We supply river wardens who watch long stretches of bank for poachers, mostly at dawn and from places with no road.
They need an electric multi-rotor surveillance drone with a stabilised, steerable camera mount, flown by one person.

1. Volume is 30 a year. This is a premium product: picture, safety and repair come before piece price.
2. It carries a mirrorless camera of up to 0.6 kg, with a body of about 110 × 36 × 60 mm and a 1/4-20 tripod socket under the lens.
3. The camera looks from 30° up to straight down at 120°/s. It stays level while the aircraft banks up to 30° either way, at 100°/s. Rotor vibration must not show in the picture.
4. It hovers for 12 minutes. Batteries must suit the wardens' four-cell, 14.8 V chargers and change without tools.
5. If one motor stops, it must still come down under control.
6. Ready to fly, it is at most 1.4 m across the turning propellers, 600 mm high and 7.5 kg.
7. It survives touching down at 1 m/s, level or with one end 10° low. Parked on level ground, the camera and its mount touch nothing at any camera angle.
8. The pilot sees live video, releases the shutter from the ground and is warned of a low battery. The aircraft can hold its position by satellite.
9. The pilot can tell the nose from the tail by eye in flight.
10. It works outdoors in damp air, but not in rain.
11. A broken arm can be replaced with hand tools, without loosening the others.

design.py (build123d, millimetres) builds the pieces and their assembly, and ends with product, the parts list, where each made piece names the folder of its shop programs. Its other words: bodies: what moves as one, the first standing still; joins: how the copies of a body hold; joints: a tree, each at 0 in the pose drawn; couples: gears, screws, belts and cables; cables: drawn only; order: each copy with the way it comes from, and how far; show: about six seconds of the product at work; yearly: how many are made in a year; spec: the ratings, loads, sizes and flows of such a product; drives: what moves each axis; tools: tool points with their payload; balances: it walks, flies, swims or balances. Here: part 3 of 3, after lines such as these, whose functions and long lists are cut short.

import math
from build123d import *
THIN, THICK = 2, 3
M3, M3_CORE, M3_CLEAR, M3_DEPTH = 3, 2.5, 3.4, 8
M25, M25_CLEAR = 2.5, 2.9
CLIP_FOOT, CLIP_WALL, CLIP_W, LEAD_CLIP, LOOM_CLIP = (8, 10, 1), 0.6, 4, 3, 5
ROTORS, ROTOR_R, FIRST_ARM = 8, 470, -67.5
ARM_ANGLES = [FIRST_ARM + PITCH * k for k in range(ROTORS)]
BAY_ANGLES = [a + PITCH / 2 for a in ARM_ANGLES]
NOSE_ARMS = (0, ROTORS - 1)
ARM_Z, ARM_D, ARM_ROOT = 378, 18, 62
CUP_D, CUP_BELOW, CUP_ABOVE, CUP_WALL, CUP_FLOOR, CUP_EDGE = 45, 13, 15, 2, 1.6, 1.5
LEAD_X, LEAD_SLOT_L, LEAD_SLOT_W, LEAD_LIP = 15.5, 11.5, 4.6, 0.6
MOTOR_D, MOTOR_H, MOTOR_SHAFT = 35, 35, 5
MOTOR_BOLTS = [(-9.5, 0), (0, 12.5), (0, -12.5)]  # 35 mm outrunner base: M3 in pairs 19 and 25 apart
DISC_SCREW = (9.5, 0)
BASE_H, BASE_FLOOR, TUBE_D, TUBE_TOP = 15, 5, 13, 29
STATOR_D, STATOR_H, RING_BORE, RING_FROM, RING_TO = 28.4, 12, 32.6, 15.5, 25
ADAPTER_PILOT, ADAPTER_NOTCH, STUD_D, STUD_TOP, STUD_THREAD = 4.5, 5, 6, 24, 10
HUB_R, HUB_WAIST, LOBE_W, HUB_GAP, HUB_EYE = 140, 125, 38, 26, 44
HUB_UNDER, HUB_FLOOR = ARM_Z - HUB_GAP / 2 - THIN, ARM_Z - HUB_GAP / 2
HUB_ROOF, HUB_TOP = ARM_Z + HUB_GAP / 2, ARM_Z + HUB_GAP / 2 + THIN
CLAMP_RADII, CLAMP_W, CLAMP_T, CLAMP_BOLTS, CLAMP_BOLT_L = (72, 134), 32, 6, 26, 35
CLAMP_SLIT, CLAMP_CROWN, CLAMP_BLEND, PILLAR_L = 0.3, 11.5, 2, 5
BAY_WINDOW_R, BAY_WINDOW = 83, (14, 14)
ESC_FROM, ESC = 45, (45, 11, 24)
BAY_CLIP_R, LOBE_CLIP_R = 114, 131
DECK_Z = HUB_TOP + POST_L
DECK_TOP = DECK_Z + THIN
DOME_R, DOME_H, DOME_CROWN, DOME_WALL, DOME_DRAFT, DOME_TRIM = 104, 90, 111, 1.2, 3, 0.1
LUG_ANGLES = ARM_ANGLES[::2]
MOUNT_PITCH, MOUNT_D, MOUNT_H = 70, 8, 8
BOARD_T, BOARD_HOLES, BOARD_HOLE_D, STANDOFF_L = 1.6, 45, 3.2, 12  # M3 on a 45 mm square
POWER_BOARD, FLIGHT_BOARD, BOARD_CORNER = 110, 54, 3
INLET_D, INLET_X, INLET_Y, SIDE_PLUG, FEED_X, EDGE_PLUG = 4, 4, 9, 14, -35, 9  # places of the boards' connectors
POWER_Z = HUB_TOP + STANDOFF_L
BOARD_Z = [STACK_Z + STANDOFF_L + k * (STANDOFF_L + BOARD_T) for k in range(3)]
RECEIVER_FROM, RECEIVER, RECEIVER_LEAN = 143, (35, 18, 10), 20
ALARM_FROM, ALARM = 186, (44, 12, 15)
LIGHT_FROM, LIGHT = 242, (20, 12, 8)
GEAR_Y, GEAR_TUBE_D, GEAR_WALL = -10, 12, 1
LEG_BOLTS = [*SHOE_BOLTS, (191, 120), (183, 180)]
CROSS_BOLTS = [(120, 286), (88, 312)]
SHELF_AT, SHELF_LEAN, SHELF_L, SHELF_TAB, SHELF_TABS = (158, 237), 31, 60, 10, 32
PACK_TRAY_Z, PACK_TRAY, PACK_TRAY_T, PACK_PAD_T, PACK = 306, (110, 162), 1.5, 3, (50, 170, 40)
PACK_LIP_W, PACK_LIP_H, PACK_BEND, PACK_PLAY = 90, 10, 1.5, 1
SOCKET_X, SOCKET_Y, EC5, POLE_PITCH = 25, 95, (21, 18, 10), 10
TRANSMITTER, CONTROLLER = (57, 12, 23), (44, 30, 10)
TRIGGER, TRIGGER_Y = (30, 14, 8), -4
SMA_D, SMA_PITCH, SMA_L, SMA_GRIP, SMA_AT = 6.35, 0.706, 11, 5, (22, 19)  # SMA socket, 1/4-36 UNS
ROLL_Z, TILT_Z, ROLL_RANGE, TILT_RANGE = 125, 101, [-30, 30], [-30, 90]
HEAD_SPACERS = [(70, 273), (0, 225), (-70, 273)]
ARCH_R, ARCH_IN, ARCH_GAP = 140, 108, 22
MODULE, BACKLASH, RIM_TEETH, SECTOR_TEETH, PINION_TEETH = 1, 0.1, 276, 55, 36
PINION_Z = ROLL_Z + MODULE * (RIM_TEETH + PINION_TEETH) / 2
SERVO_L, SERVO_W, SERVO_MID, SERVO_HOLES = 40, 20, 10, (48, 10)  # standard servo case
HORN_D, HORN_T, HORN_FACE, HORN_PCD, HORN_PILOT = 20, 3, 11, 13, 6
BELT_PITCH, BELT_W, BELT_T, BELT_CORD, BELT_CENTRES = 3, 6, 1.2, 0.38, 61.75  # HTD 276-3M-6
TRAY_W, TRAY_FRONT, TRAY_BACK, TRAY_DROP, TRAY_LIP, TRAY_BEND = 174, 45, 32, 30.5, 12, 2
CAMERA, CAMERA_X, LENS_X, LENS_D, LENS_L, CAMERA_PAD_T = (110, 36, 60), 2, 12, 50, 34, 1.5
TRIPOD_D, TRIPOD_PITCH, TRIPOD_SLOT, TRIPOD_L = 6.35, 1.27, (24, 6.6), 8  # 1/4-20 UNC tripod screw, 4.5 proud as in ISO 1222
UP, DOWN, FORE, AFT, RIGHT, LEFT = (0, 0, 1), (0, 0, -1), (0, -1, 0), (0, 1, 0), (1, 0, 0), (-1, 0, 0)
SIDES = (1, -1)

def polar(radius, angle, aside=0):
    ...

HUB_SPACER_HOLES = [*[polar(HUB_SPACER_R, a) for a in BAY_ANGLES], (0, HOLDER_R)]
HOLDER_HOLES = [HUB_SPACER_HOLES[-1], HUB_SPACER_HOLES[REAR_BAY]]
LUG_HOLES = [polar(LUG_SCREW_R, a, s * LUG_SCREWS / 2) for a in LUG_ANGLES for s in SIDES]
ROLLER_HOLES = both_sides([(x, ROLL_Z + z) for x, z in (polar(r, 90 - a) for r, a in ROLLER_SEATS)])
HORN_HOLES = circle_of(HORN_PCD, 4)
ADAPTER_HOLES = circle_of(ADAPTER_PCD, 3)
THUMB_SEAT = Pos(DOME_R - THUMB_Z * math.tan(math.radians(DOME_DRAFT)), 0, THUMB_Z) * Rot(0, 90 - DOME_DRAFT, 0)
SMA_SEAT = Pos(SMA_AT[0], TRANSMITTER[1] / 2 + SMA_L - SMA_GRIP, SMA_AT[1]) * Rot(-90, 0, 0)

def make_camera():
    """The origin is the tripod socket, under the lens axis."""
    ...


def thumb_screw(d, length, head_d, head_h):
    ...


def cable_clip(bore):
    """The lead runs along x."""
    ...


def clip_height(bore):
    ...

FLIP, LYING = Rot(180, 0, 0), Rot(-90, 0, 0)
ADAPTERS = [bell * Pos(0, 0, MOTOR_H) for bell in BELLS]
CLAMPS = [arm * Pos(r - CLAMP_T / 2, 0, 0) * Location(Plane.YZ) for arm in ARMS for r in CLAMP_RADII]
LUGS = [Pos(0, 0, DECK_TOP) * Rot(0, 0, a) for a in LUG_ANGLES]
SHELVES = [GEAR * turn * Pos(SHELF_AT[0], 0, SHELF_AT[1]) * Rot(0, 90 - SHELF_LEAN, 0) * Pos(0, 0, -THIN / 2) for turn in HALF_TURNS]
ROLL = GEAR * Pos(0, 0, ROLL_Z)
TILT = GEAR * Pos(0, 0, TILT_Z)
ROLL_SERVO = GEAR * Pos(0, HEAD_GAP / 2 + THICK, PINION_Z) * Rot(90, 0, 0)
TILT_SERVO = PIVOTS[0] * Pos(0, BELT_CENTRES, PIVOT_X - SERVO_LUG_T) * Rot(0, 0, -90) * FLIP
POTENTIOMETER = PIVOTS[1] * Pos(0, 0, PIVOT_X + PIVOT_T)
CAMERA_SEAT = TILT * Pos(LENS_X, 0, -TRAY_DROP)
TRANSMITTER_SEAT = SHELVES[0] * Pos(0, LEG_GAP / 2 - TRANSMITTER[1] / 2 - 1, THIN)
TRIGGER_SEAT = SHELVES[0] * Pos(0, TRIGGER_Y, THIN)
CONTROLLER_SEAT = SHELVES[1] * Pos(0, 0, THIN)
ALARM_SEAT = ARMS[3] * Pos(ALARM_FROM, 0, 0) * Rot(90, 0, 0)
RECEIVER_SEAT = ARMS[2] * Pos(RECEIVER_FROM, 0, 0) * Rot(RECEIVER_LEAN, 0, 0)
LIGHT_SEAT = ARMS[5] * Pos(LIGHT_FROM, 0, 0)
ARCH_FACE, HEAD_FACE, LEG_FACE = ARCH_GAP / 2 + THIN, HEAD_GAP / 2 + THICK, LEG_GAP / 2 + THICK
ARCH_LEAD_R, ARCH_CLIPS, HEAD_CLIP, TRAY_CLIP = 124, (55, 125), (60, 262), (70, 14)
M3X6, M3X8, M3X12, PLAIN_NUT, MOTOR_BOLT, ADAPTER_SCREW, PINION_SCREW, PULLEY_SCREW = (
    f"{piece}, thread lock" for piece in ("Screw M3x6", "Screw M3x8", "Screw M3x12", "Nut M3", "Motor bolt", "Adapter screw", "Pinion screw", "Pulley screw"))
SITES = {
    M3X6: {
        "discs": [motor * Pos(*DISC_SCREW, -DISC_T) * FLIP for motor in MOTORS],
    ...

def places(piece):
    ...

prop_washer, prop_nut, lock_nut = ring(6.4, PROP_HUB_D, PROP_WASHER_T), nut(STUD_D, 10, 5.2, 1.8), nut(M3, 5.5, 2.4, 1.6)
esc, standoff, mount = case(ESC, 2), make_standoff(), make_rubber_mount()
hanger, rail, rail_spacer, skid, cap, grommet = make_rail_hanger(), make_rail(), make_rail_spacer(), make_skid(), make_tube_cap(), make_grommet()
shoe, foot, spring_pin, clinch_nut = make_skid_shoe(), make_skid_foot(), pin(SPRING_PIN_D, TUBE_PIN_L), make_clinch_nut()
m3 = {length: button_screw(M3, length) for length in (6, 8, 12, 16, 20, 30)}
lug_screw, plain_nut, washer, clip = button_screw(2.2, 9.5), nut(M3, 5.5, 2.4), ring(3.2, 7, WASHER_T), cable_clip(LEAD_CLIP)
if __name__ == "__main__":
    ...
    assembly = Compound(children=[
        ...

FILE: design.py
        CAMERA_SEAT * Pos(0, 0, CAMERA_PAD_T) * make_camera(),  # Camera-1
        CAMERA_SEAT * Pos(0, 0, -THIN) * FLIP * thumb_screw(TRIPOD_D, TRIPOD_L, 18, 5),  # Tripod screw-1
        *[p * grommet for p in places("Grommet")],  # Grommet
        *[p * standoff for p in places("Standoff")],  # Standoff
        *[p * m3[6] for p in places(M3X6)],  # Screw M3x6, thread lock
        *[p * m3[8] for p in places(M3X8)],  # Screw M3x8, thread lock
        *[p * m3[12] for p in places(M3X12)],  # Screw M3x12, thread lock
        *[p * spring_pin for p in places("Spring pin")],  # Spring pin
        *[p * m3[12] for p in places("Bolt M3x12")],  # Bolt M3x12
        *[p * m3[16] for p in places("Bolt M3x16")],  # Bolt M3x16
        *[p * m3[20] for p in places("Bolt M3x20")],  # Bolt M3x20
        *[p * washer for p in places("Washer M3")],  # Washer M3
        *[p * lock_nut for p in places("Lock nut")],  # Lock nut
        *[p * plain_nut for p in places(PLAIN_NUT)],  # Nut M3, thread lock
        *[p * clip for p in places("Cable clip")],  # Cable clip
        Pos(-BAY_CLIP_R, -SIDE_PLUG, HUB_TOP) * cable_clip(LOOM_CLIP),  # Loom clip-1
    ])


# ---- Pieces, by name

def copies(piece, *numbers):
    return [f"{piece}-{n}" for n in numbers]


def first(piece, count, skip=0):
    return copies(piece, *range(skip + 1, skip + count + 1))


def at(piece, *sites):
    """The copies of a small standard part at the given sites."""
    owners = [site for site, spots in SITES[piece].items() for _ in spots]
    return [f"{piece}-{n}" for n, site in enumerate(owners, 1) if site in sites]


def thread(d, pitch, start, end, male=False):
    return {"male": male, "d": d, "pitch": pitch, "from": list(start), "to": list(end)}


def tapped(points, z0, z1, d=M3, pitch=0.5):
    return [thread(d, pitch, (x, y, z0), (x, y, z1)) for x, y in points]


def made(name, material, finish, **more):
    return {name: {"folder": name.lower().replace(" ", "_"), "material": material, "finish": finish, **more}}


def bought(name, article, finish, material, grams, **more):
    return {name: {"bought": article, "finish": finish, "material": material, "grams": grams, **more}}


LAMINATE, ALLOY, STRONG_ALLOY, SHEET_ALLOY, ACETAL = "phenolic laminate", "aluminium 6061-T6", "aluminium 7075-T6", "aluminium 5052-H32", "acetal (POM)"
BLACK, ANODISED, CARBON, YELLOW, GOLD = "#131313 plastic", "#141414 anodised", "#2b2b29 anodised", "#f0cc08 plastic", "#d0831a anodised"
MOTOR = "brushless outrunner motor 3535, 620 rpm/V, 14.8 V 300 W, 25 A for 60 s"
SERVO = "multi-turn metal gear servo with potentiometer and an input for an outside one, 6 V, 0.9 N m, 0.07 s per 60 degrees"
SENSOR = "hollow-shaft potentiometer 5k on a bracket"
CENTRE = [(0, 0)]

PIECES = {
    **{k: v for name in ("Hub plate", "Deck", "Electronics plate", "Lower hoop", "Upper hoop", "Landing leg", "Leg shelf",
                         "Rear head plate", "Front head plate") for k, v in made(name, LAMINATE, BLACK).items()},
    **{k: v for name in ("Arm", "Rail", "Skid", "Gimbal tube") for k, v in made(name, STRONG_ALLOY, CARBON).items()},
    **made("Cross plate", STRONG_ALLOY, ANODISED),
    **{k: v for name in ("Leg spacer", "Arch spacer", "Deck post", "Rail hanger", "Corner block", "Arch plate", "Pivot block", "Servo bar",
                         "Pivot shaft", "Arm saddle", "Arm clamp", "Head spacer", "Tray cheek") for k, v in made(name, ALLOY, ANODISED).items()},
    **{k: v for name in ("Hub spacer", "Roll pinion") for k, v in made(name, ALLOY, "aluminium").items()},
    **{k: v for name in ("Rail spacer", "Roller", "Carrier roller", "Roll sector", "Tilt pulley", "Tilt wheel") for k, v in made(name, ACETAL, BLACK).items()},
    **made("Propeller adapter RH", STRONG_ALLOY, "aluminium", threads=[thread(STUD_D, 1, (0, 0, STUD_TOP), (0, 0, STUD_TOP - STUD_THREAD), True)]),
    **made("Propeller adapter LH", STRONG_ALLOY, "aluminium", threads=[{**thread(STUD_D, 1, (0, 0, STUD_TOP), (0, 0, STUD_TOP - STUD_THREAD), True), "left": True}]),
    **made("Motor cup", "PA12", BLACK),
    **made("Nose cup", "PA12", YELLOW, folder="motor_cup"),
    **made("Sleeve", "PA12", YELLOW),
    **made("Dome lug", "PA12", BLACK),
    **made("Socket holder", "PA12", BLACK),
    **made("Skid shoe", "PA12", BLACK),
    **made("Dome", "PC", "#1b1715 gloss plastic"),
    **made("Roller axle", "stainless steel 303", "stainless steel"),
    **made("Pulley flange", SHEET_ALLOY, ANODISED),
    **made("Camera tray", SHEET_ALLOY, ANODISED),
    **made("Battery tray", SHEET_ALLOY, ANODISED),
    **made("Motor disc", SHEET_ALLOY, ANODISED),
    **made("Roller tyre", "rubber EPDM", "black rubber"),
    **made("Camera pad", "rubber EPDM", "black rubber"),
    **made("Battery pad", "foam", "black rubber"),
    **made("Lip pad", "foam", "black rubber"),
    **made("Power board", "FR4", "#14261c plastic"),
    **made("Flight board", "FR4", "#1c5a34 plastic"),
    **bought("Motor base", MOTOR, GOLD, "aluminium", 13, threads=tapped([*MOTOR_BOLTS, DISC_SCREW], 0, BASE_FLOOR)),
    **bought("Motor stator", MOTOR, "copper", "copper", 52),
    **bought("Motor bearing", MOTOR, "steel", "steel", 2),
    **bought("Motor rotor", MOTOR, "blackened steel", "steel", 23),
    **bought("Motor bell", MOTOR, GOLD, "aluminium", 11, threads=tapped(ADAPTER_HOLES, MOTOR_H, MOTOR_H - 4.5, M25, 0.45)),
    **bought("Motor shaft", MOTOR, "steel", "steel", 6),
    **bought("Propeller CCW", "propeller 13 x 6, anticlockwise", "#6d716c plastic", "PA6-GF30", 18),
    **bought("Propeller CW", "propeller 13 x 6, clockwise", "#6d716c plastic", "PA6-GF30", 18),
    **bought("Speed controller", "brushless speed controller 30 A, 14.8 V, I2C, with current and temperature limits", "#12162c plastic", "FR4", 22),
    **bought("Navigation board", "navigation module with compass, 5 V 0.5 W", "#1c5a34 plastic", "FR4", 27),
    **bought("Satellite receiver", "GPS receiver module with patch antenna, 5 V 0.3 W", "#1c5a34 plastic", "FR4", 31),
    **bought("Radio receiver", "2.4 GHz radio receiver with telemetry downlink, PPM and serial, 5 V 0.5 W", "#27323f plastic", "ABS", 12),
    **bought("Battery alarm", "low-voltage alarm buzzer, 14.8 V 0.3 W", "#23357e plastic", "ABS", 8),
    **bought("Tail light", "LED position light, 14.8 V 0.5 W", "#17191c plastic", "PC", 3),
    **bought("Video transmitter", "5.8 GHz video transmitter 700 mW with SMA socket, 14.8 V 4 W", "#1b1b1d paint", "aluminium", 18,
             threads=[thread(SMA_D, SMA_PITCH, (SMA_SEAT * Pos(0, 0, SMA_GRIP)).position, SMA_SEAT.position, True)]),
    **bought("Video aerial", "5.8 GHz dipole antenna with SMA elbow", BLACK, "ABS", 8, threads=tapped(CENTRE, 0, SMA_GRIP, SMA_D, SMA_PITCH)),
    **bought("Camera trigger", "shutter and record trigger with video pass-through, 14.8 V 0.1 W", "#1b1b1d plastic", "ABS", 4),
    **bought("Gimbal controller", "two-channel servo controller with 6 V 7 A regulator", "#1b1b1d plastic", "ABS", 18),
    **bought("Battery", "LiPo battery 4S 14.8 V 8 Ah 15C, 50 x 170 x 40, with balance lead", "#59616b plastic", "lithium polymer", 720),
    **bought("Battery strap", "hook-and-loop strap 16 x 350", "black fabric", "fabric", 4, flexible=True),
    **bought("Battery socket", "EC5 connector, male, 120 A", "#23357e plastic", "PA6", 7),
    **bought("Battery plug", "EC5 connector, female, 120 A", "#23357e plastic", "PA6", 7),
    **bought("Servo", SERVO, "#3c1311 plastic", "PA6", 52),
    **bought("Servo horn", SERVO, ANODISED, "aluminium", 4, threads=tapped(HORN_HOLES, HORN_FACE, HORN_FACE - HORN_T, M25, 0.45)),
    **bought("Tilt belt", "toothed belt HTD 276-3M-6, 3 mm pitch", "black rubber", "rubber", 4),
    **bought("Tilt potentiometer", SENSOR, BLACK, "PBT-GF30", 3),
    **bought("Potentiometer rotor", SENSOR, BLACK, "acetal (POM)", 0.2),
    **bought("Camera", "mirrorless camera with lens, own cell and video output", "#151616 plastic", "PC", 450, threads=tapped(CENTRE, 0, 7, TRIPOD_D, TRIPOD_PITCH)),
    **bought("Tripod screw", "knurled tripod screw 1/4-20 UNC x 8", "blackened steel", "stainless steel 304", 8, threads=[thread(TRIPOD_D, TRIPOD_PITCH, (0, 0, 0), (0, 0, -TRIPOD_L), True)]),
    **bought("Thumb screw", "knurled thumb screw DIN 653 M3 x 6", BLACK, "PA6", 0.4, threads=[thread(M3, 0.5, (0, 0, 0), (0, 0, -6), True)]),
    **bought("Standoff", "aluminium standoff M3 x 12, male and female, set with thread lock", ANODISED, "aluminium", 0.8,
             threads=[thread(M3, 0.5, (0, 0, 0), (0, 0, -6), True), *tapped(CENTRE, STANDOFF_L, STANDOFF_L - 7)]),
    **bought("Rubber mount", "rubber vibration mount 8 x 8, M3 male and female", "black rubber", "rubber NR", 1.5,
             threads=[thread(M3, 0.5, (0, 0, 0), (0, 0, -6), True), *tapped(CENTRE, MOUNT_H, MOUNT_H - 4.6)]),
    **bought("Grommet", "rubber grommet 12 x 16 x 3", "black rubber", "rubber EPDM", 0.8),
    **bought("Lead grommet", "oval rubber grommet for 1.5 mm sheet", "black rubber", "rubber EPDM", 0.1),
    **bought("Arm grommet", "rubber cable bush for 18 mm tube", "black rubber", "rubber EPDM", 0.6),
    **bought("Roll buffer", "rubber buffer 8 x 8 with steel sleeve", "black rubber", "rubber EPDM", 0.6),
    **bought("Screw cover", "self-adhesive rubber disc 8 x 1", "black rubber", "rubber EPDM", 0.06),
    **bought("Tube cap", "rubber end cap for 12 mm tube", "black rubber", "rubber EPDM", 1.3),
    **bought("Skid foot", "rubber ferrule 20 x 16 for 14 mm tube", "black rubber", "rubber EPDM", 2.7),
    **bought("Rail cap", "dark red rubber end cap for 12 mm tube", "#2e1412 rubber", "rubber EPDM", 1.3),
    **bought("Cable clip", "self-adhesive cable clip, bent shut on leads to 3 mm", "#131313 paint", "aluminium", 0.2),
    **bought("Loom clip", "self-adhesive cable clip, bent shut on leads to 5 mm", "#131313 paint", "aluminium", 0.3),
    **bought("Shim", "shim ring 5 x 7 x 1", "stainless steel", "stainless steel 304", 0.1),
    **bought("Shaft ring", "spacer ring 5 x 7 x 4", "stainless steel", "stainless steel 304", 0.6),

    **bought("Compression limiter", "headed compression limiter for M3, 4.5 x 24.5", "aluminium", "aluminium", 0.6),
    **bought("Spring pin", "spring pin ISO 8752 2 x 20", "blackened steel", "stainless steel 304", 0.3),
    **bought("Pillar nut", "aluminium hexagon spacer M3 x 5, tapped through", ANODISED, "aluminium", 0.3, threads=tapped(CENTRE, 0, PILLAR_L)),
    "Arm dowel": {"bought": "ISO2338 3x6"},
    "Arch dowel": {"bought": "ISO2338 3x26"},
    "Clinch nut": {"bought": "CLINCH M3"},
    "Circlip": {"bought": "DIN6799 3.2"},
    "Bearing inner ring": {"bought": "BEARING 685"},
    "Bearing outer ring": {"bought": "BEARING 685"},
    "Insert": {"bought": "INSERT M3x4"},
    "Lug screw": {"bought": "TAPPING 2.2x9.5"},
    **bought("Washer M6", "propeller washer 6.4 x 18 x 1.6", "aluminium", "aluminium", 1),
    "Nut M6 RH": {"bought": "ISO7040 M6", "finish": "blackened steel"},
    **bought("Nut M6 LH", "nylon-insert lock nut M6, left-hand thread", "blackened steel", "steel", 2.6, threads=[{**tapped(CENTRE, 0, 5.2, STUD_D, 1)[0], "left": True}]),
    "Lock nut": {"bought": "ISO10511 M3", "finish": "blackened steel"},
    **bought("Clamp bolt", "socket cap screw M3 x 35, class 12.9, threaded to the head", "blackened steel", "steel", 2,
             threads=[thread(M3, 0.5, (0, 0, 0), (0, 0, -CLAMP_BOLT_L), True)]),
    PLAIN_NUT: {"bought": "ISO4032 M3"},
    "Washer M3": {"bought": "ISO7089 M3"},
    MOTOR_BOLT: {"bought": "ISO7380 M3x30"},
    ADAPTER_SCREW: {"bought": "ISO7380 M2.5x6"},
    PINION_SCREW: {"bought": "ISO7380 M2.5x8"},
    PULLEY_SCREW: {"bought": "ISO7380 M2.5x12"},
    M3X6: {"bought": "ISO7380 M3x6"},
    M3X8: {"bought": "ISO7380 M3x8"},
    M3X12: {"bought": "ISO7380 M3x12"},
    **{f"Bolt M3x{length}": {"bought": f"ISO7380 M3x{length}"} for length in (12, 16, 20)},
}

# ---- Bodies and joints

EACH_ROTOR = range(1, ROTORS + 1)
EACH_ROLLER = range(1, len(ROLLER_HOLES) + 1)
ROLLER_NAMES = ["Roller-1", *first("Carrier roller", 2), "Roller-2"]
TREAD_NAMES = ["Roller tyre-1", *first("Carrier roller", 2), "Roller tyre-2"]
OUTER_ROLLERS, CARRIER_ROLLERS = (1, 4), (2, 3)
CUP_NAMES = ["Nose cup-1", *first("Motor cup", ROTORS - 2), "Nose cup-2"]
PROP_NAMES = [f"Propeller {'CW' if k % 2 else 'CCW'}-{k // 2 + 1}" for k in range(ROTORS)]
ADAPTER_NAMES, NUT_NAMES = ([f"{piece} {'LH' if k % 2 else 'RH'}-{k // 2 + 1}" for k in range(ROTORS)] for piece in ("Propeller adapter", "Nut M6"))

BODIES = {
    "frame": ["Hub plate-1"],  # legs, gimbal head and board stack float a little on rubber
    **{f"rotor {n}": [*[f"{piece}-{n}" for piece in ("Motor rotor", "Motor bell", "Motor shaft", "Washer M6")],
                      *first(ADAPTER_SCREW, 3, 3 * n - 3), ADAPTER_NAMES[n - 1], PROP_NAMES[n - 1], NUT_NAMES[n - 1]] for n in EACH_ROTOR},
    **{f"roller {n}": [*sorted({ROLLER_NAMES[n - 1], TREAD_NAMES[n - 1]}), *copies("Bearing outer ring", n, n + 4)] for n in EACH_ROLLER},
    "roll pinion": ["Servo horn-1", "Roll pinion-1", *first(PINION_SCREW, 4)],
    "arch": [*first("Arch plate", 2), *first("Arch spacer", 6), "Roll sector-1", *first("Roll buffer", 2), *first("Pivot block", 2), *first("Servo bar", 2),
             *first("Arch dowel", 2), *copies("Bearing outer ring", 9, 10), "Servo-2", "Tilt belt-1", "Tilt potentiometer-1", *at("Cable clip", "arch"), *at("Washer M3", "tilt servo"),
             *at(M3X8, "tilt servo", "potentiometer", "rear arch", "front arch"), *at("Bolt M3x16", "sector", "buffers"), *at("Lock nut", "sector", "buffers")],
    "tilt pulley": ["Servo horn-2", "Tilt pulley-1", *first("Pulley flange", 2), *first(PULLEY_SCREW, 4)],
    "tray": ["Camera tray-1", "Camera pad-1", "Camera-1", "Tripod screw-1", "Tilt wheel-1", "Potentiometer rotor-1", *first("Pivot shaft", 2),
             *copies("Bearing inner ring", 9, 10), *at("Bolt M3x12", "left shaft"), *at("Bolt M3x20", "wheel"), *at("Lock nut", "left shaft", "wheel"),
             *first("Tray cheek", 2), *at(M3X8, "cheeks"), "Shim-9", "Shaft ring-1", "Circlip-1", *at("Cable clip", "tray")],
}


def hinge(name, base, moves, point, axis, **more):
    return {"name": name, "type": "hinge", "on": base, "moves": moves, "at": list(point), "axis": list(axis), **more}


JOINTS = [
    *[hinge(f"rotor {n}", "frame", f"rotor {n}", ADAPTERS[n - 1].position, UP if n % 2 else DOWN) for n in EACH_ROTOR],
    hinge("roll", "frame", "arch", ROLL.position, AFT, range=ROLL_RANGE),
    hinge("tilt", "arch", "tray", TILT.position, RIGHT, range=TILT_RANGE),
    hinge("roll pinion", "frame", "roll pinion", ROLL_SERVO.position, AFT),
    hinge("tilt pulley", "arch", "tilt pulley", TILT_SERVO.position, RIGHT),
    *[hinge(f"roller {n}", "frame", f"roller {n}", (x, GEAR_Y, z), AFT) for n, (x, z) in enumerate(ROLLER_HOLES, 1)],
]

GROMMET_SEATS = {"hangers": (first("Rail hanger", 4), "Rail"), "ears": (first("Landing leg", 4), "Rail"),
                 "cross plates": (copies("Cross plate", 1, 1, 2, 2), "Gimbal tube"),
                 "head plates": (copies("Rear head plate", 1, 1) + copies("Front head plate", 1, 1), "Gimbal tube")}
CAPPED = {"Rail": first("Rail cap", 4), "Skid": first("Skid foot", 4), "Gimbal tube": first("Tube cap", 4)}
PINNED = {"rails": "Rail", "head": "Gimbal tube", "skids": "Skid"}
HANGER_NUTS = {n: first("Clinch nut", 2, 2 * k) for k, n in enumerate((1, 3, 2, 4))}
CLIP_SEATS = {"hub": "Hub plate-2", "head": "Rear head plate-1", "arch": "Arch plate-2", "tray": "Camera tray-1"}

JOINS = [
    *[[f"Arm grommet-{n}", f"Arm-{n}", "press"] for n in EACH_ROTOR],
    *[[f"Arm dowel-{n}", f"Arm saddle-{2 * n - 1}", "press"] for n in EACH_ROTOR],
    *[[f"Arch dowel-{n}", f"Pivot block-{n}", "press"] for n in (1, 2)],
    *[[f"Roller tyre-{n}", f"Roller-{n}", "press"] for n in (1, 2)],
    *[[name, f"Rail hanger-{n}", "press"] for n, names in HANGER_NUTS.items() for name in names],
    *[[name, f"{held}-{k % 2 + 1}", "press"] for site, held in PINNED.items() for k, name in enumerate(at("Spring pin", site))],
    *[[name, f"Skid shoe-{n}", "press"] for n, name in enumerate(at("Spring pin", "skids"), 1)],
    # Epoxy
    *[[cup, f"Arm-{n}", "glue"] for n, cup in enumerate(CUP_NAMES, 1)],
    *[[f"Sleeve-{n}", f"Arm-{k + 1}", "glue"] for n, k in enumerate(NOSE_ARMS, 1)],
    *[[name, cup, "glue"] for k, cup in enumerate(CUP_NAMES) for name in first("Compression limiter", 3, 3 * k)],
    *[[f"Insert-{n}", f"Dome lug-{n}", "press"] for n in range(1, 5)],  # knurled and melted in
    *[[g, plate, "snap"] for site, (plates, _) in GROMMET_SEATS.items() for g, plate in zip(at("Grommet", site), plates)],  # buttoned in
    *[[f"Lead grommet-{n}", f"Motor disc-{n}", "snap"] for n in EACH_ROTOR],
    *[[g, f"{carried}-{k % 2 + 1}", "press"] for site, (_, carried) in GROMMET_SEATS.items() for k, g in enumerate(at("Grommet", site))],
    *[[cap, f"{carrier}-{k % 2 + 1}", "press"] for carrier, caps in CAPPED.items() for k, cap in enumerate(caps)],
    *[[f"Bearing inner ring-{k + 1}", f"Roller axle-{k % 4 + 1}", "press"] for k in range(8)],
    *[[f"Bearing outer ring-{k + 1}", ROLLER_NAMES[k % 4], "press"] for k in range(8)],
    *[[f"Bearing outer ring-{n + 8}", f"Pivot block-{n}", "press"] for n in (1, 2)],
    ["Potentiometer rotor-1", "Pivot shaft-2", "press"],  # pushed on by hand; the flat turns it
    *[[f"Battery plug-{n}", f"Battery socket-{n}", "press"] for n in (1, 2)],  # held by its sprung contacts and pulled by hand
    *[[s, held, "tie"] for s in first("Battery strap", 2) for held in ("Battery-1", "Battery-2", "Battery tray-1")],  # hook and loop
    # Self-adhesive pads and clips
    *[[pad, "Battery tray-1", "glue"] for pad in ("Battery pad-1", *first("Lip pad", 2))],
    *[[f"Screw cover-{n}", screw, "glue"] for n, screw in enumerate(at(M3X8, "battery tray"), 1)],
    ["Camera pad-1", "Camera tray-1", "glue"], ["Loom clip-1", "Hub plate-2", "glue"],
    *[[clip, seat, "glue"] for site, seat in CLIP_SEATS.items() for clip in at("Cable clip", site)],
    # Light units sit on double-sided foam tape and peel off for a change; the tape's thickness is left out
    *[[unit, "Hub plate-1", "glue"] for unit in first("Speed controller", ROTORS)],
    ["Radio receiver-1", "Arm-3", "glue"], ["Battery alarm-1", "Arm-4", "glue"], ["Tail light-1", "Arm-6", "glue"],
    ["Video transmitter-1", "Leg shelf-1", "glue"], ["Camera trigger-1", "Leg shelf-1", "glue"], ["Gimbal controller-1", "Leg shelf-2", "glue"],
]


# ---- Cables

def lead(d, colour, *runs):
    """A cable through runs (body, corner, corner, ...), each corner rounded to 3.3 diameters or more."""
    corners = [(run[0], Vector(point)) for run in runs for point in run[1:]]
    legs = [b - a for (_, a), (_, b) in zip(corners, corners[1:])]
    through = [(*corners[0], legs[0])]
    for (body, point), before, after in zip(corners[1:], legs, legs[1:]):
        least = 3.3 * d * math.tan(math.radians(before.get_angle(after)) / 2)
        setback = max(least, min(0.3 * before.length, 0.3 * after.length, 3.3 * d))
        through += [(body, point - before.normalized() * setback, before), (body, point + after.normalized() * setback, after)]
    through.append((*corners[-1], legs[-1]))
    return {"d": d, "finish": f"{colour} rubber", "through": [[body, list(point), list(way.normalized())] for body, point, way in through]}


def radial(angle, *points):
    """Points given as (radius, aside, z) along an arm or a bay."""
    return [(*polar(radius, angle, aside), z) for radius, aside, z in points]


def spot(place, *point):
    return tuple((place * Pos(*point)).position)


def rotor_cables(arm_angle, bay):
    winding, esc_top = ARM_Z + CUP_ABOVE + RING_FROM - 2, HUB_FLOOR + ESC[2]
    phases = [lead(3, colour, ("frame", *radial(arm_angle, (ROTOR_R + LEAD_X - 1, 3 * k, winding), (ROTOR_R + LEAD_X + 1, 3 * k, z), (ROTOR_R - 1, -4, z), (ESC_FROM - 10, -4, z)),
                                 *radial(bay, (ESC_FROM - 10, 0, z), (ESC_FROM, 0, z))))
              for k, z, colour in ((-1, ARM_Z - 3, "red"), (0, ARM_Z, "black"), (1, ARM_Z + 3, "blue"))]
    supply = [lead(3, colour, ("frame", *radial(bay, (BAY_WINDOW_R, aside + 2, esc_top), (BAY_WINDOW_R, aside + 2, PLUG_Z), (POWER_EDGE, aside, PLUG_Z))))
              for aside, colour in ((-1.6, "#701410"), (1.6, "black"))]
    bus = lead(1.6, "#1c2c5c", ("frame", *radial(bay, (BAY_WINDOW_R, -3, esc_top), (BAY_WINDOW_R, -3, PLUG_Z), (POWER_EDGE + 10, -SIDE_PLUG, PLUG_Z), (POWER_EDGE, -SIDE_PLUG, PLUG_Z))))
    return [*phases, *supply, bus]


def battery_cables(side):
    z, plug_end, cables = HUB_UNDER - EC5[2] / 2, SOCKET_Y + 2 * EC5[1], []
    for pole, colour, turn in ((1, "red", 20), (-1, "black", 50)):
        x, pad = side * (SOCKET_X + pole * POLE_PITCH / 2), (side * INLET_X, -pole * INLET_Y)
        to_board = [(*pad, POWER_Z), (*pad, z), (x, turn, z), (x, SOCKET_Y, z)]
        to_pack = [(x, plug_end, z), (x, plug_end + 18, z), (x, plug_end + 18, z - 35), (x, PACK[1] / 2, z - 35)]
        cables += [lead(5, colour, ("frame", *run)) for run in (to_board, to_pack)]
    return cables


def arm_unit_cable(bay, arm_angle, seat, size):
    height = ARM_D / 2 + size[2] / 2 - 1
    return lead(1.6, "black", ("frame", *radial(bay, (POWER_EDGE, SIDE_PLUG, PLUG_Z), (POWER_EDGE + 12, SIDE_PLUG, PLUG_Z)),
                               *radial(arm_angle, (HUB_R - 30, 0, HUB_TOP + CLIPPED), (HUB_R + 6, 0, HUB_TOP + CLIPPED)), spot(seat, -12, 0, height), spot(seat, 0, 0, height)))


def over_hub(bay, bore, reach, down_to):
    """From an outlet of the power board through a clip on the hub, and down past the hub's rim."""
    z = HUB_TOP + clip_height(bore)
    return radial(bay, *[(r, SIDE_PLUG, height) for r, height in ((POWER_EDGE, PLUG_Z), (74, PLUG_Z), (98, z), (reach, z), (reach, down_to))])


def stack_loop(angle, aside, low, high):
    edge = FLIGHT_BOARD / 2 - 0.5
    return lead(1.6, "grey", ("frame", *radial(angle, (edge, aside, STACK_PLUG_Z[low]), (edge + 9, aside, STACK_PLUG_Z[low]),
                                               (edge + 9, aside, STACK_PLUG_Z[high]), (edge, aside, STACK_PLUG_Z[high]))))


def gimbal(*points):
    """Points given from the middle plane of the undercarriage."""
    return [(x, GEAR_Y + y, z) for x, y, z in points]


POWER_EDGE, PLUG_Z = POWER_BOARD / 2 - 1, POWER_Z + BOARD_T + 2
STACK_PLUG_Z = [z + BOARD_T + 2 for z in BOARD_Z]
TILT_SERVO_TOP = TILT_Z + BELT_CENTRES + SERVO_L / 2 - SERVO_MID
CONTROLLER_TOP, CONTROLLER_MID = -CONTROLLER[0] / 2, CONTROLLER[2] / 2
CLIPPED = clip_height(LEAD_CLIP)
OVER_ARCH = [(x, CLIPPED - ARCH_GAP / 2, ROLL_Z + z) for x, z in (polar(ARCH_LEAD_R + 1, a) for a in range(132, 40, -14))]

CABLES = [
    *[c for a, bay in zip(ARM_ANGLES, BAY_ANGLES) for c in rotor_cables(a, bay)],
    *[c for s in SIDES for c in battery_cables(s)],
    *[lead(2, colour, ("frame", (FEED_X, y, POWER_Z + BOARD_T), (FEED_X + y, 0, DECK_Z), (FEED_X, -y, STACK_PLUG_Z[0]), (0.5 - FLIGHT_BOARD / 2, -y, STACK_PLUG_Z[0])))
      for y, colour in ((-2, "#701410"), (2, "black"))],  # half a twist brings pin 1 to pin 1
    *[stack_loop(90, s, 0, 1) for s in SIDES], *[stack_loop(-90, s, 1, 2) for s in SIDES],
    lead(1.6, "black", ("frame", *[spot(RECEIVER_SEAT, 6, 4, ARM_D / 2 + RECEIVER[2] + up) for up in (-2, 4)], *radial(ARM_ANGLES[2], (104, 0, HUB_TOP + 8), (75, 0, DECK_Z - 5)),
                        (36, EDGE_PLUG, DECK_Z - 5), (36, EDGE_PLUG, STACK_PLUG_Z[0]), (FLIGHT_BOARD / 2 - 0.5, EDGE_PLUG, STACK_PLUG_Z[0]))),
    arm_unit_cable(BAY_ANGLES[2], ARM_ANGLES[3], ALARM_SEAT, ALARM),
    arm_unit_cable(BAY_ANGLES[4], ARM_ANGLES[5], LIGHT_SEAT, LIGHT),
    # Sleeved loom down to the gimbal controller; supply and shutter command to the trigger, which passes supply and video on to the transmitter
    lead(5, "black", ("frame", *over_hub(180, LOOM_CLIP, 141, 335),
                      spot(CONTROLLER_SEAT, CONTROLLER_TOP - 12, 6, CONTROLLER_MID), spot(CONTROLLER_SEAT, CONTROLLER_TOP, 6, CONTROLLER_MID))),
    lead(2, "black", ("frame", *over_hub(0, LEAD_CLIP, 133, HUB_UNDER - 4), *gimbal((106, 15, 340), (110, 8, 313)),
                      spot(TRIGGER_SEAT, -SHELF_L / 2 - 10, 0, TRIGGER[2] / 2), spot(TRIGGER_SEAT, -TRIGGER[0] / 2, 0, TRIGGER[2] / 2))),
    *[lead(1.6, "black", ("frame", spot(TRIGGER_SEAT, 4 * s, TRIGGER[1] / 2, TRIGGER[2] / 2), spot(TRANSMITTER_SEAT, 4 * s, -TRANSMITTER[1] / 2, TRIGGER[2] / 2))) for s in SIDES],
    # Roll servo, tilt servo with its free loop, and the potentiometer that closes the tilt servo's loop
    *[lead(1.8, "black", ("frame", *[spot(CONTROLLER_SEAT, CONTROLLER_TOP - out, -5, CONTROLLER_MID + s) for out in (0, 14)],
                          *gimbal((-106, 12, 271 + s), (-84, 42, 271 + s), (-30, 44, PINION_Z + s)), spot(ROLL_SERVO, SERVO_MID - SERVO_L / 2, s, -24))) for s in SIDES],
    lead(2.4, "black", ("frame", spot(CONTROLLER_SEAT, CONTROLLER_TOP, -10, CONTROLLER_MID), spot(CONTROLLER_SEAT, CONTROLLER_TOP - 12, -10, CONTROLLER_MID),
                        *gimbal((-104, 15, 265), *[(x, HEAD_FACE + CLIPPED, HEAD_CLIP[1]) for x in (-90, 90)], (130, 12, 227), (156, 0, 180), (158, -3, 140))),
         ("arch", *gimbal((158, -3, 97), (148, 10, 97), (148, 10, 181), (134, 2, 181), (134, 2, TILT_SERVO_TOP)))),
    lead(1.6, "black", ("arch", spot(POTENTIOMETER, 0, 8, 4), *gimbal((-122, 0, 119), (-126, -6, 145), (-107, -6, 167), (-106, -6, 185), *OVER_ARCH,
                                                                     (104, -6, 191), (119, -6, 191), (126, -6, 181), (126, -6, TILT_SERVO_TOP)))),
    # Video and remote release, from the camera through a clip on the tray, then free round the tilt wheel and up beside the same loop
    lead(2.4, "black", ("tray", *gimbal((CAMERA_X + CAMERA[0] / 2, -4, 113), (TRAY_CLIP[0], -4, 113), *[(TRAY_CLIP[0], y, TILT_Z - TRAY_DROP + CLIPPED) for y in (-4, 52)])),
         ("arch", *gimbal((112, 52, 81), (134, 20, 89))),
         ("frame", *gimbal((155, 16, 91), (157, 9, 137), (158, 12, 165), (170, 12, 194), (185, TRIGGER_Y, 200)), spot(TRIGGER_SEAT, TRIGGER[0] / 2, 0, TRIGGER[2] / 2))),
]


# ---- Order of assembly

def put(names, way=None, travel=20):
    names = [names] if isinstance(names, str) else names
    return {"put": names, "from": list(way), "travel": travel} if way else {"put": names}


def group(name, steps, way, travel):
    return [{"group": name, "steps": steps}, put(f"@{name}", way, travel)]


def bearing_pair(n):
    return [f"Bearing inner ring-{n}", f"Bearing outer ring-{n}"]


def arm_steps(n):
    outward, inward = (*polar(1, ARM_ANGLES[n - 1]), 0), (*polar(-1, ARM_ANGLES[n - 1]), 0)
    motor = [put([*[f"Motor {part}-{n}" for part in ("base", "stator", "rotor", "bell", "shaft")], *first("Motor bearing", 2, 2 * n - 2)]),
             *group(f"disc {n}", [put(f"Motor disc-{n}"), put(f"Lead grommet-{n}", DOWN)], DOWN, 20), put(at(M3X6, "discs")[n - 1], DOWN),
             put(ADAPTER_NAMES[n - 1], UP), put(first(ADAPTER_SCREW, 3, 3 * n - 3), UP, 30)]
    sleeves = [put(f"Sleeve-{k}", outward, 190) for k, nose in enumerate(NOSE_ARMS, 1) if nose == n - 1]
    return [put(f"Arm-{n}"), put(f"Arm grommet-{n}", inward), *sleeves, put(CUP_NAMES[n - 1], outward, 40), put(first("Compression limiter", 3, 3 * n - 3), DOWN, 30),
            *group(f"motor {n}", motor, UP, 30), put(first(MOTOR_BOLT, 3, 3 * n - 3), DOWN, 40)]


def saddle_steps(n):
    dowel = [put(f"Arm dowel-{n // 2 + 1}", UP)] if n % 2 else []
    return [put(f"Arm saddle-{n}", UP), put(first("Clamp bolt", 2, 2 * n - 2), DOWN, 45), *dowel]


def clamp_steps(n):
    """Each arm is laid on its dowel and made fast before the next; the upper plate comes off without loosening any."""
    return [*group(f"arm {n}", arm_steps(n), UP, 60), put(first("Arm clamp", 2, 2 * n - 2), UP, 30), put(first("Pillar nut", 4, 4 * n - 4), UP)]


def hanger_steps(n):
    way = AFT if n < 3 else FORE
    return group(f"hanger {n}", [put(f"Rail hanger-{n}"), put(HANGER_NUTS[n], DOWN, 45), put(at("Grommet", "hangers")[n - 1], way)], way, 50)


def roller_steps(n):
    tyre = [{"put": [TREAD_NAMES[n - 1]], "in_place": "opened"}] if n in OUTER_ROLLERS else []  # stretched over a flange
    steps = [put(f"Roller axle-{n}"), put(bearing_pair(n), AFT), put(ROLLER_NAMES[n - 1], FORE, 45), put(bearing_pair(n + 4), FORE), *tyre,
             put(f"Shim-{n}", AFT), put(f"Shim-{n + 4}", FORE)]
    return [*group(f"roller set {n}", steps, FORE, 50), put(at("Washer M3", "rear axles")[n - 1], AFT), put(at(M3X6, "rear axles")[n - 1], AFT)]


LOWER_PLATE_STEPS = [
    put("Hub plate-1"), put([f"Hub spacer-{n}" for n, p in enumerate(HUB_SPACER_HOLES, 1) if p not in HOLDER_HOLES], UP), put(at(M3X8, "under spacers"), DOWN),
    *[step for n in range(1, len(CLAMPS) + 1) for step in saddle_steps(n)]]

HOLDER_SPACERS = [HUB_SPACER_HOLES.index(p) for p in HOLDER_HOLES]
HOLDER_SPACER_SCREWS = [at(M3X8, "over spacers")[k] for k in HOLDER_SPACERS]
UPPER_PLATE_STEPS = [
    put("Hub plate-2"), put(first("Deck post", ROTORS), UP), put(at(M3X8, "under posts"), DOWN),
    put([f"Hub spacer-{k + 1}" for k in HOLDER_SPACERS], DOWN), put(HOLDER_SPACER_SCREWS, UP),
    put(at("Standoff", "power board"), UP), put(at(PLAIN_NUT, "power board"), DOWN),
    put("Power board-1", UP, 40), put(at(M3X6, "power board"), UP, 40), put([*at("Cable clip", "hub"), "Loom clip-1"], UP)]

STACK_STEPS = [
    put("Electronics plate-1"), put(at("Standoff", "tier 1"), UP), put(at(PLAIN_NUT, "stack"), DOWN), put("Flight board-1", UP),
    put(at("Standoff", "tier 2"), UP), put("Navigation board-1", UP),
    put(at("Standoff", "tier 3"), UP), put("Satellite receiver-1", UP), put(at(M3X6, "stack"), UP)]

THUMB_WAYS = [tuple((p * THUMB_SEAT).z_axis.direction) for p in LUGS]
DECK_STEPS = [
    put("Deck-1"), put(first("Dome lug", 4), UP), put(first("Lug screw", 8), DOWN), *[put(f"Insert-{n}", way) for n, way in enumerate(THUMB_WAYS, 1)],
    put(first("Rubber mount", 4), UP), put(at(PLAIN_NUT, "mounts"), DOWN),
    *group("board stack", STACK_STEPS, UP, 30), put(at(M3X6, "mounts"), UP, 70),
    put("Lower hoop-1", UP, 90), put("Upper hoop-1", UP, 90), *[put(f"Lug screw-{n}", (*polar(1, a - 90), 0)) for n, a in enumerate(LUG_ANGLES, len(LUG_HOLES) + 1)]]

TILT_DRIVE_STEPS = [
    put(["Servo-2", "Servo horn-2"]), put(["Pivot block-1", "Servo bar-1"], RIGHT, 40), put(at("Washer M3", "tilt servo"), LEFT), put(at(M3X8, "tilt servo"), LEFT),
    put("Arch dowel-1", FORE, 30), put(bearing_pair(9), LEFT),
    put("Pulley flange-1", LEFT), put("Tilt pulley-1", LEFT), put("Tilt belt-1", LEFT), put("Pulley flange-2", LEFT), put(first(PULLEY_SCREW, 4), LEFT)]

TILT_SENSOR_STEPS = [
    put("Pivot block-2"), put("Arch dowel-2", FORE, 30), put(bearing_pair(10), RIGHT),
    put(["Tilt potentiometer-1", "Potentiometer rotor-1"], LEFT), put(at(M3X8, "potentiometer"), LEFT)]

ROLL_DRIVE_STEPS = [
    put("Rear head plate-1"), put(at("Grommet", "head plates")[:2], AFT), put(["Servo-1", "Servo horn-1"], AFT, 30), put(at("Washer M3", "roll servo"), AFT, 45),
    put(at("Bolt M3x12", "roll servo"), AFT, 45), put(at("Lock nut", "roll servo"), FORE), put(at("Cable clip", "head"), AFT, 45),
    put("Roll pinion-1", FORE), put(first(PINION_SCREW, 4), FORE), *[step for n in OUTER_ROLLERS for step in roller_steps(n)]]

REAR_ARCH_STEPS = [
    put("Arch plate-1"), put("Roll sector-1", FORE), put(first("Roll buffer", 2), AFT),
    put(at("Bolt M3x16", "sector", "buffers"), AFT), put(at("Lock nut", "sector", "buffers"), FORE)]

GIMBAL_STEPS = [
    put("Camera tray-1"), put(first("Tray cheek", 2), UP), put(at(M3X8, "cheeks"), DOWN),
    put(["Camera pad-1", *at("Cable clip", "tray")], UP, 60), put("Pivot shaft-1", LEFT, 45), put("Pivot shaft-2", RIGHT, 45),
    put(at("Bolt M3x12", "left shaft"), RIGHT), put(at("Lock nut", "left shaft"), LEFT, 45),
    put("Tilt wheel-1", RIGHT, 45), put(at("Bolt M3x20", "wheel"), LEFT, 30), put(at("Lock nut", "wheel"), RIGHT, 45),
    put("Shim-9", RIGHT), *group("tilt drive", TILT_DRIVE_STEPS, RIGHT, 45), put("Shaft ring-1", RIGHT), put("Circlip-1", FORE),
    *group("tilt sensor", TILT_SENSOR_STEPS, LEFT, 30),
    *group("rear arch", REAR_ARCH_STEPS, AFT, 60), put([*first("Arch spacer", 6), "Servo bar-2"], FORE, 40), put(at(M3X8, "rear arch"), AFT),
    *group("front arch", [put("Arch plate-2"), put(at("Cable clip", "arch"), AFT)], FORE, 50), put(at(M3X8, "front arch"), FORE),
    *group("roll drive", ROLL_DRIVE_STEPS, UP, 70), *[step for n in CARRIER_ROLLERS for step in roller_steps(n)],
    put(first("Head spacer", len(HEAD_SPACERS)), FORE, 50), put(at(M3X8, "rear head"), AFT),
    put("Front head plate-1", FORE, 40), put(at(M3X8, "front head") + at("Washer M3", "front axles"), FORE), put(at(M3X6, "front axles"), FORE),
    put(at("Grommet", "head plates")[2:], FORE), put(first("Gimbal tube", 2), FORE, 90), put(at("Spring pin", "head"), UP, 30)]

FRONT_CROSS_STEPS = [
    put("Cross plate-2"), put(at("Grommet", "cross plates")[2:], FORE), put(first("Corner block", 2, 2), FORE), put(at(M3X8, "front corners"), AFT)]

UNDERCARRIAGE_STEPS = [
    put("Cross plate-1"), put(at("Grommet", "cross plates")[:2], AFT), put(first("Corner block", 2), AFT), put(at(M3X8, "rear corners"), FORE),
    put(first("Landing leg", 2), FORE), put(first("Leg spacer", 2 * len(LEG_BOLTS + CROSS_BOLTS)), FORE),
    put(at(M3X12, "rear cross plate") + at(M3X8, "rear legs"), AFT), put(first("Leg shelf", 2) + first("Skid shoe", 2), FORE, 70),
    *group("gimbal", GIMBAL_STEPS, FORE, 100),
    put(first("Landing leg", 2, 2), FORE, 40), put(at(M3X8, "front legs"), FORE),
    *group("front cross plate", FRONT_CROSS_STEPS, FORE, 30), put(at(M3X12, "front cross plate"), FORE),
    put("Battery tray-1", UP, 60), put(at(M3X8, "battery tray"), UP, 60), put(["Battery pad-1", *first("Lip pad", 2), *first("Screw cover", 4)], UP, 60),
    put(first("Skid", 2), FORE, 220), put(at("Spring pin", "skids")[0], RIGHT, 30), put(at("Spring pin", "skids")[1], LEFT, 30),
    put(first("Tube cap", 2) + first("Skid foot", 2), AFT), put(first("Tube cap", 2, 2) + first("Skid foot", 2, 2), FORE),
    put(at("Grommet", "ears")[:2], AFT), put(at("Grommet", "ears")[2:], FORE), put(first("Rail", 2), FORE, 140), put(at("Spring pin", "rails"), UP, 30),
    put(first("Rail spacer", 2), FORE, 60), put(first("Rail spacer", 2, 4), AFT, 80), put(first("Rail spacer", 2, 2), AFT, 60),
    *[step for n in sorted(HANGER_NUTS) for step in hanger_steps(n)], put(first("Rail cap", 2), AFT), put(first("Rail cap", 2, 2), FORE)]

# The hub is built from above, on the standing undercarriage. The phase leads are drawn in before each motor is bolted down.
# The power board comes tested, with its two battery pigtails soldered on; their sockets pass through the eyes of both hub plates.
ORDER = [
    *UNDERCARRIAGE_STEPS,
    put(["Video transmitter-1", "Camera trigger-1"], tuple(SHELVES[0].z_axis.direction)), put("Video aerial-1", AFT),
    put("Gimbal controller-1", tuple(SHELVES[1].z_axis.direction)),
    *group("lower plate", LOWER_PLATE_STEPS, UP, 30), put(at("Washer M3", "hangers"), UP, 40), put(at(M3X8, "hangers"), UP, 40),
    *[step for n in EACH_ROTOR for step in clamp_steps(n)], put(first("Speed controller", ROTORS), UP, 40),
    *group("upper plate", UPPER_PLATE_STEPS, UP, 70), put([s for s in at(M3X8, "over spacers") if s not in HOLDER_SPACER_SCREWS], UP), put(at("Lock nut", "clamps"), UP, 45),
    *group("battery sockets", [put("Socket holder-1"), put(first("Battery socket", 2), UP)], DOWN, 30), put(at(M3X12, "socket holder"), DOWN),
    put(["Radio receiver-1", "Tail light-1"], UP), put("Battery alarm-1", tuple(ALARM_SEAT.z_axis.direction)),
    *group("deck", DECK_STEPS, UP, 40), put(at(M3X8, "over posts"), UP),
    put("Camera-1", FORE, 90), put("Tripod screw-1", DOWN),
    put("Dome-1", UP, 100), *[put(f"Thumb screw-{n}", way) for n, way in enumerate(THUMB_WAYS, 1)],
    put(PROP_NAMES, UP, 30), put(first("Washer M6", ROTORS), UP), put(NUT_NAMES, UP),
    # The packs are plugged in last, so that no motor can start while its propeller is fitted
    *[{"put": [name], "path": [[0, 0, PACK_LIP_H - PACK_TRAY_T - PACK_PAD_T + PACK_PLAY], [0, -200, 0]]} for name in first("Battery", 2)],
    {"put": first("Battery strap", 2), "in_place": "tied"}, put(first("Battery plug", 2), AFT),
]

SEARCH = [(0, 0), (0, 60), (25, 35), (-25, 35), (0, 90), (0, 0)]

product = {
    "name": "Octocopter surveillance drone with camera gimbal",
    "yearly": 30,
    "pieces": PIECES,
    "bodies": BODIES,
    "joins": JOINS,
    "joints": JOINTS,
    "couples": [
        {"follows": "roll pinion", "drive": "roll", "ratio": -RIM_TEETH / PINION_TEETH, "between": ["Roll pinion-1", "Roll sector-1"]},
        {"follows": "tilt pulley", "drive": "tilt", "between": ["Tilt pulley-1", "Tilt wheel-1"], "belt": "Tilt belt-1"},
        *[{"follows": f"roller {n}", "drive": "roll", "between": [TREAD_NAMES[n - 1], "Arch plate-1"], "friction": True} for n in EACH_ROLLER]],
    "drives": [
        # At full throttle on 14.8 V the propeller takes 0.36 N m at 7000 rpm, which is 24.5 A in this winding, and lifts 19 N.
        *[{"joint": f"rotor {n}", "by": [f"Motor stator-{n}", f"Motor rotor-{n}"], "rated": 0.2, "peak": 0.36, "speed": 42000} for n in EACH_ROTOR],
        # The servos give a third of their 0.9 N m for good, and 857 degrees a second unloaded, through 7.7 to 1 and 3 to 1.
        {"joint": "roll", "by": ["Servo-1", "Servo horn-1"], "rated": 2, "peak": 5, "speed": 100},
        {"joint": "tilt", "by": ["Servo-2", "Servo horn-2"], "rated": 0.85, "peak": 2.4, "speed": 120}],
    "tools": [{"on": "Camera tray-1", "at": list(CAMERA_SEAT.position), "payload_kg": 0.6}],
    "balances": True,
    # 14.8 V: two 8 Ah packs in parallel (240 A), 64 A in hover and 200 A at peak; each has a 120 A EC5 plug and 10 AWG silicone leads
    #   to the power board. A fuse or cut-off would drop the aircraft, so this path has none: low voltage sounds the alarm and starts a landing.
    #   Rotors: power board, XT30 plug and 16 AWG pair, 30 A speed controller, three 16 AWG phases inside the arm. Each controller
    #   measures its current and limits it to 25 A, takes its commands and reports over an I2C lead, and commutates from back EMF.
    #   Fused outlets: gimbal controller (20 AWG in the loom, 3.7 A at peak, 5 A fuse); camera trigger with video transmitter,
    #   battery alarm and tail light (0.5 A each).
    # 5 V, 1 A: the power board's converter feeds the flight board (gyros, accelerometers and barometer on its own 3.3 V), the bus's one master.
    #   This feeds the navigation board, and that the satellite receiver; and through a resettable fuse the radio receiver,
    #   which sends position, voltage and current down to the pilot.
    # 6 V, 7 A: the gimbal controller feeds and commands both servos (3.5 A each at stall); the tilt potentiometer is wired to the tilt servo.
    # The camera runs on its own cell; one lead takes its video to the trigger and brings back the shutter and record contacts.
    # The plugs on the leads' ends, the motors' 3.5 mm bullets in the cups and the packs' balance leads are left off
    # Stop: the pilot disarms by radio, and the EC5 plugs isolate the packs. There is no brake, fan or stop button.
    "cables": CABLES,
    "order": ORDER,
    "show": [{"move": {**{f"rotor {n}": 1080 * k for n in EACH_ROTOR}, "roll": roll, "tilt": tilt}, "seconds": 1.2, "steady": True}
             for k, (roll, tilt) in enumerate(SEARCH, 1)],
    "spec": {"grams": 6600, "size": [None, None, DECK_TOP + DOME_H], "volts": 14.8, "watts": 945, "run_hours": 0.2, "use": "outdoor"},
}
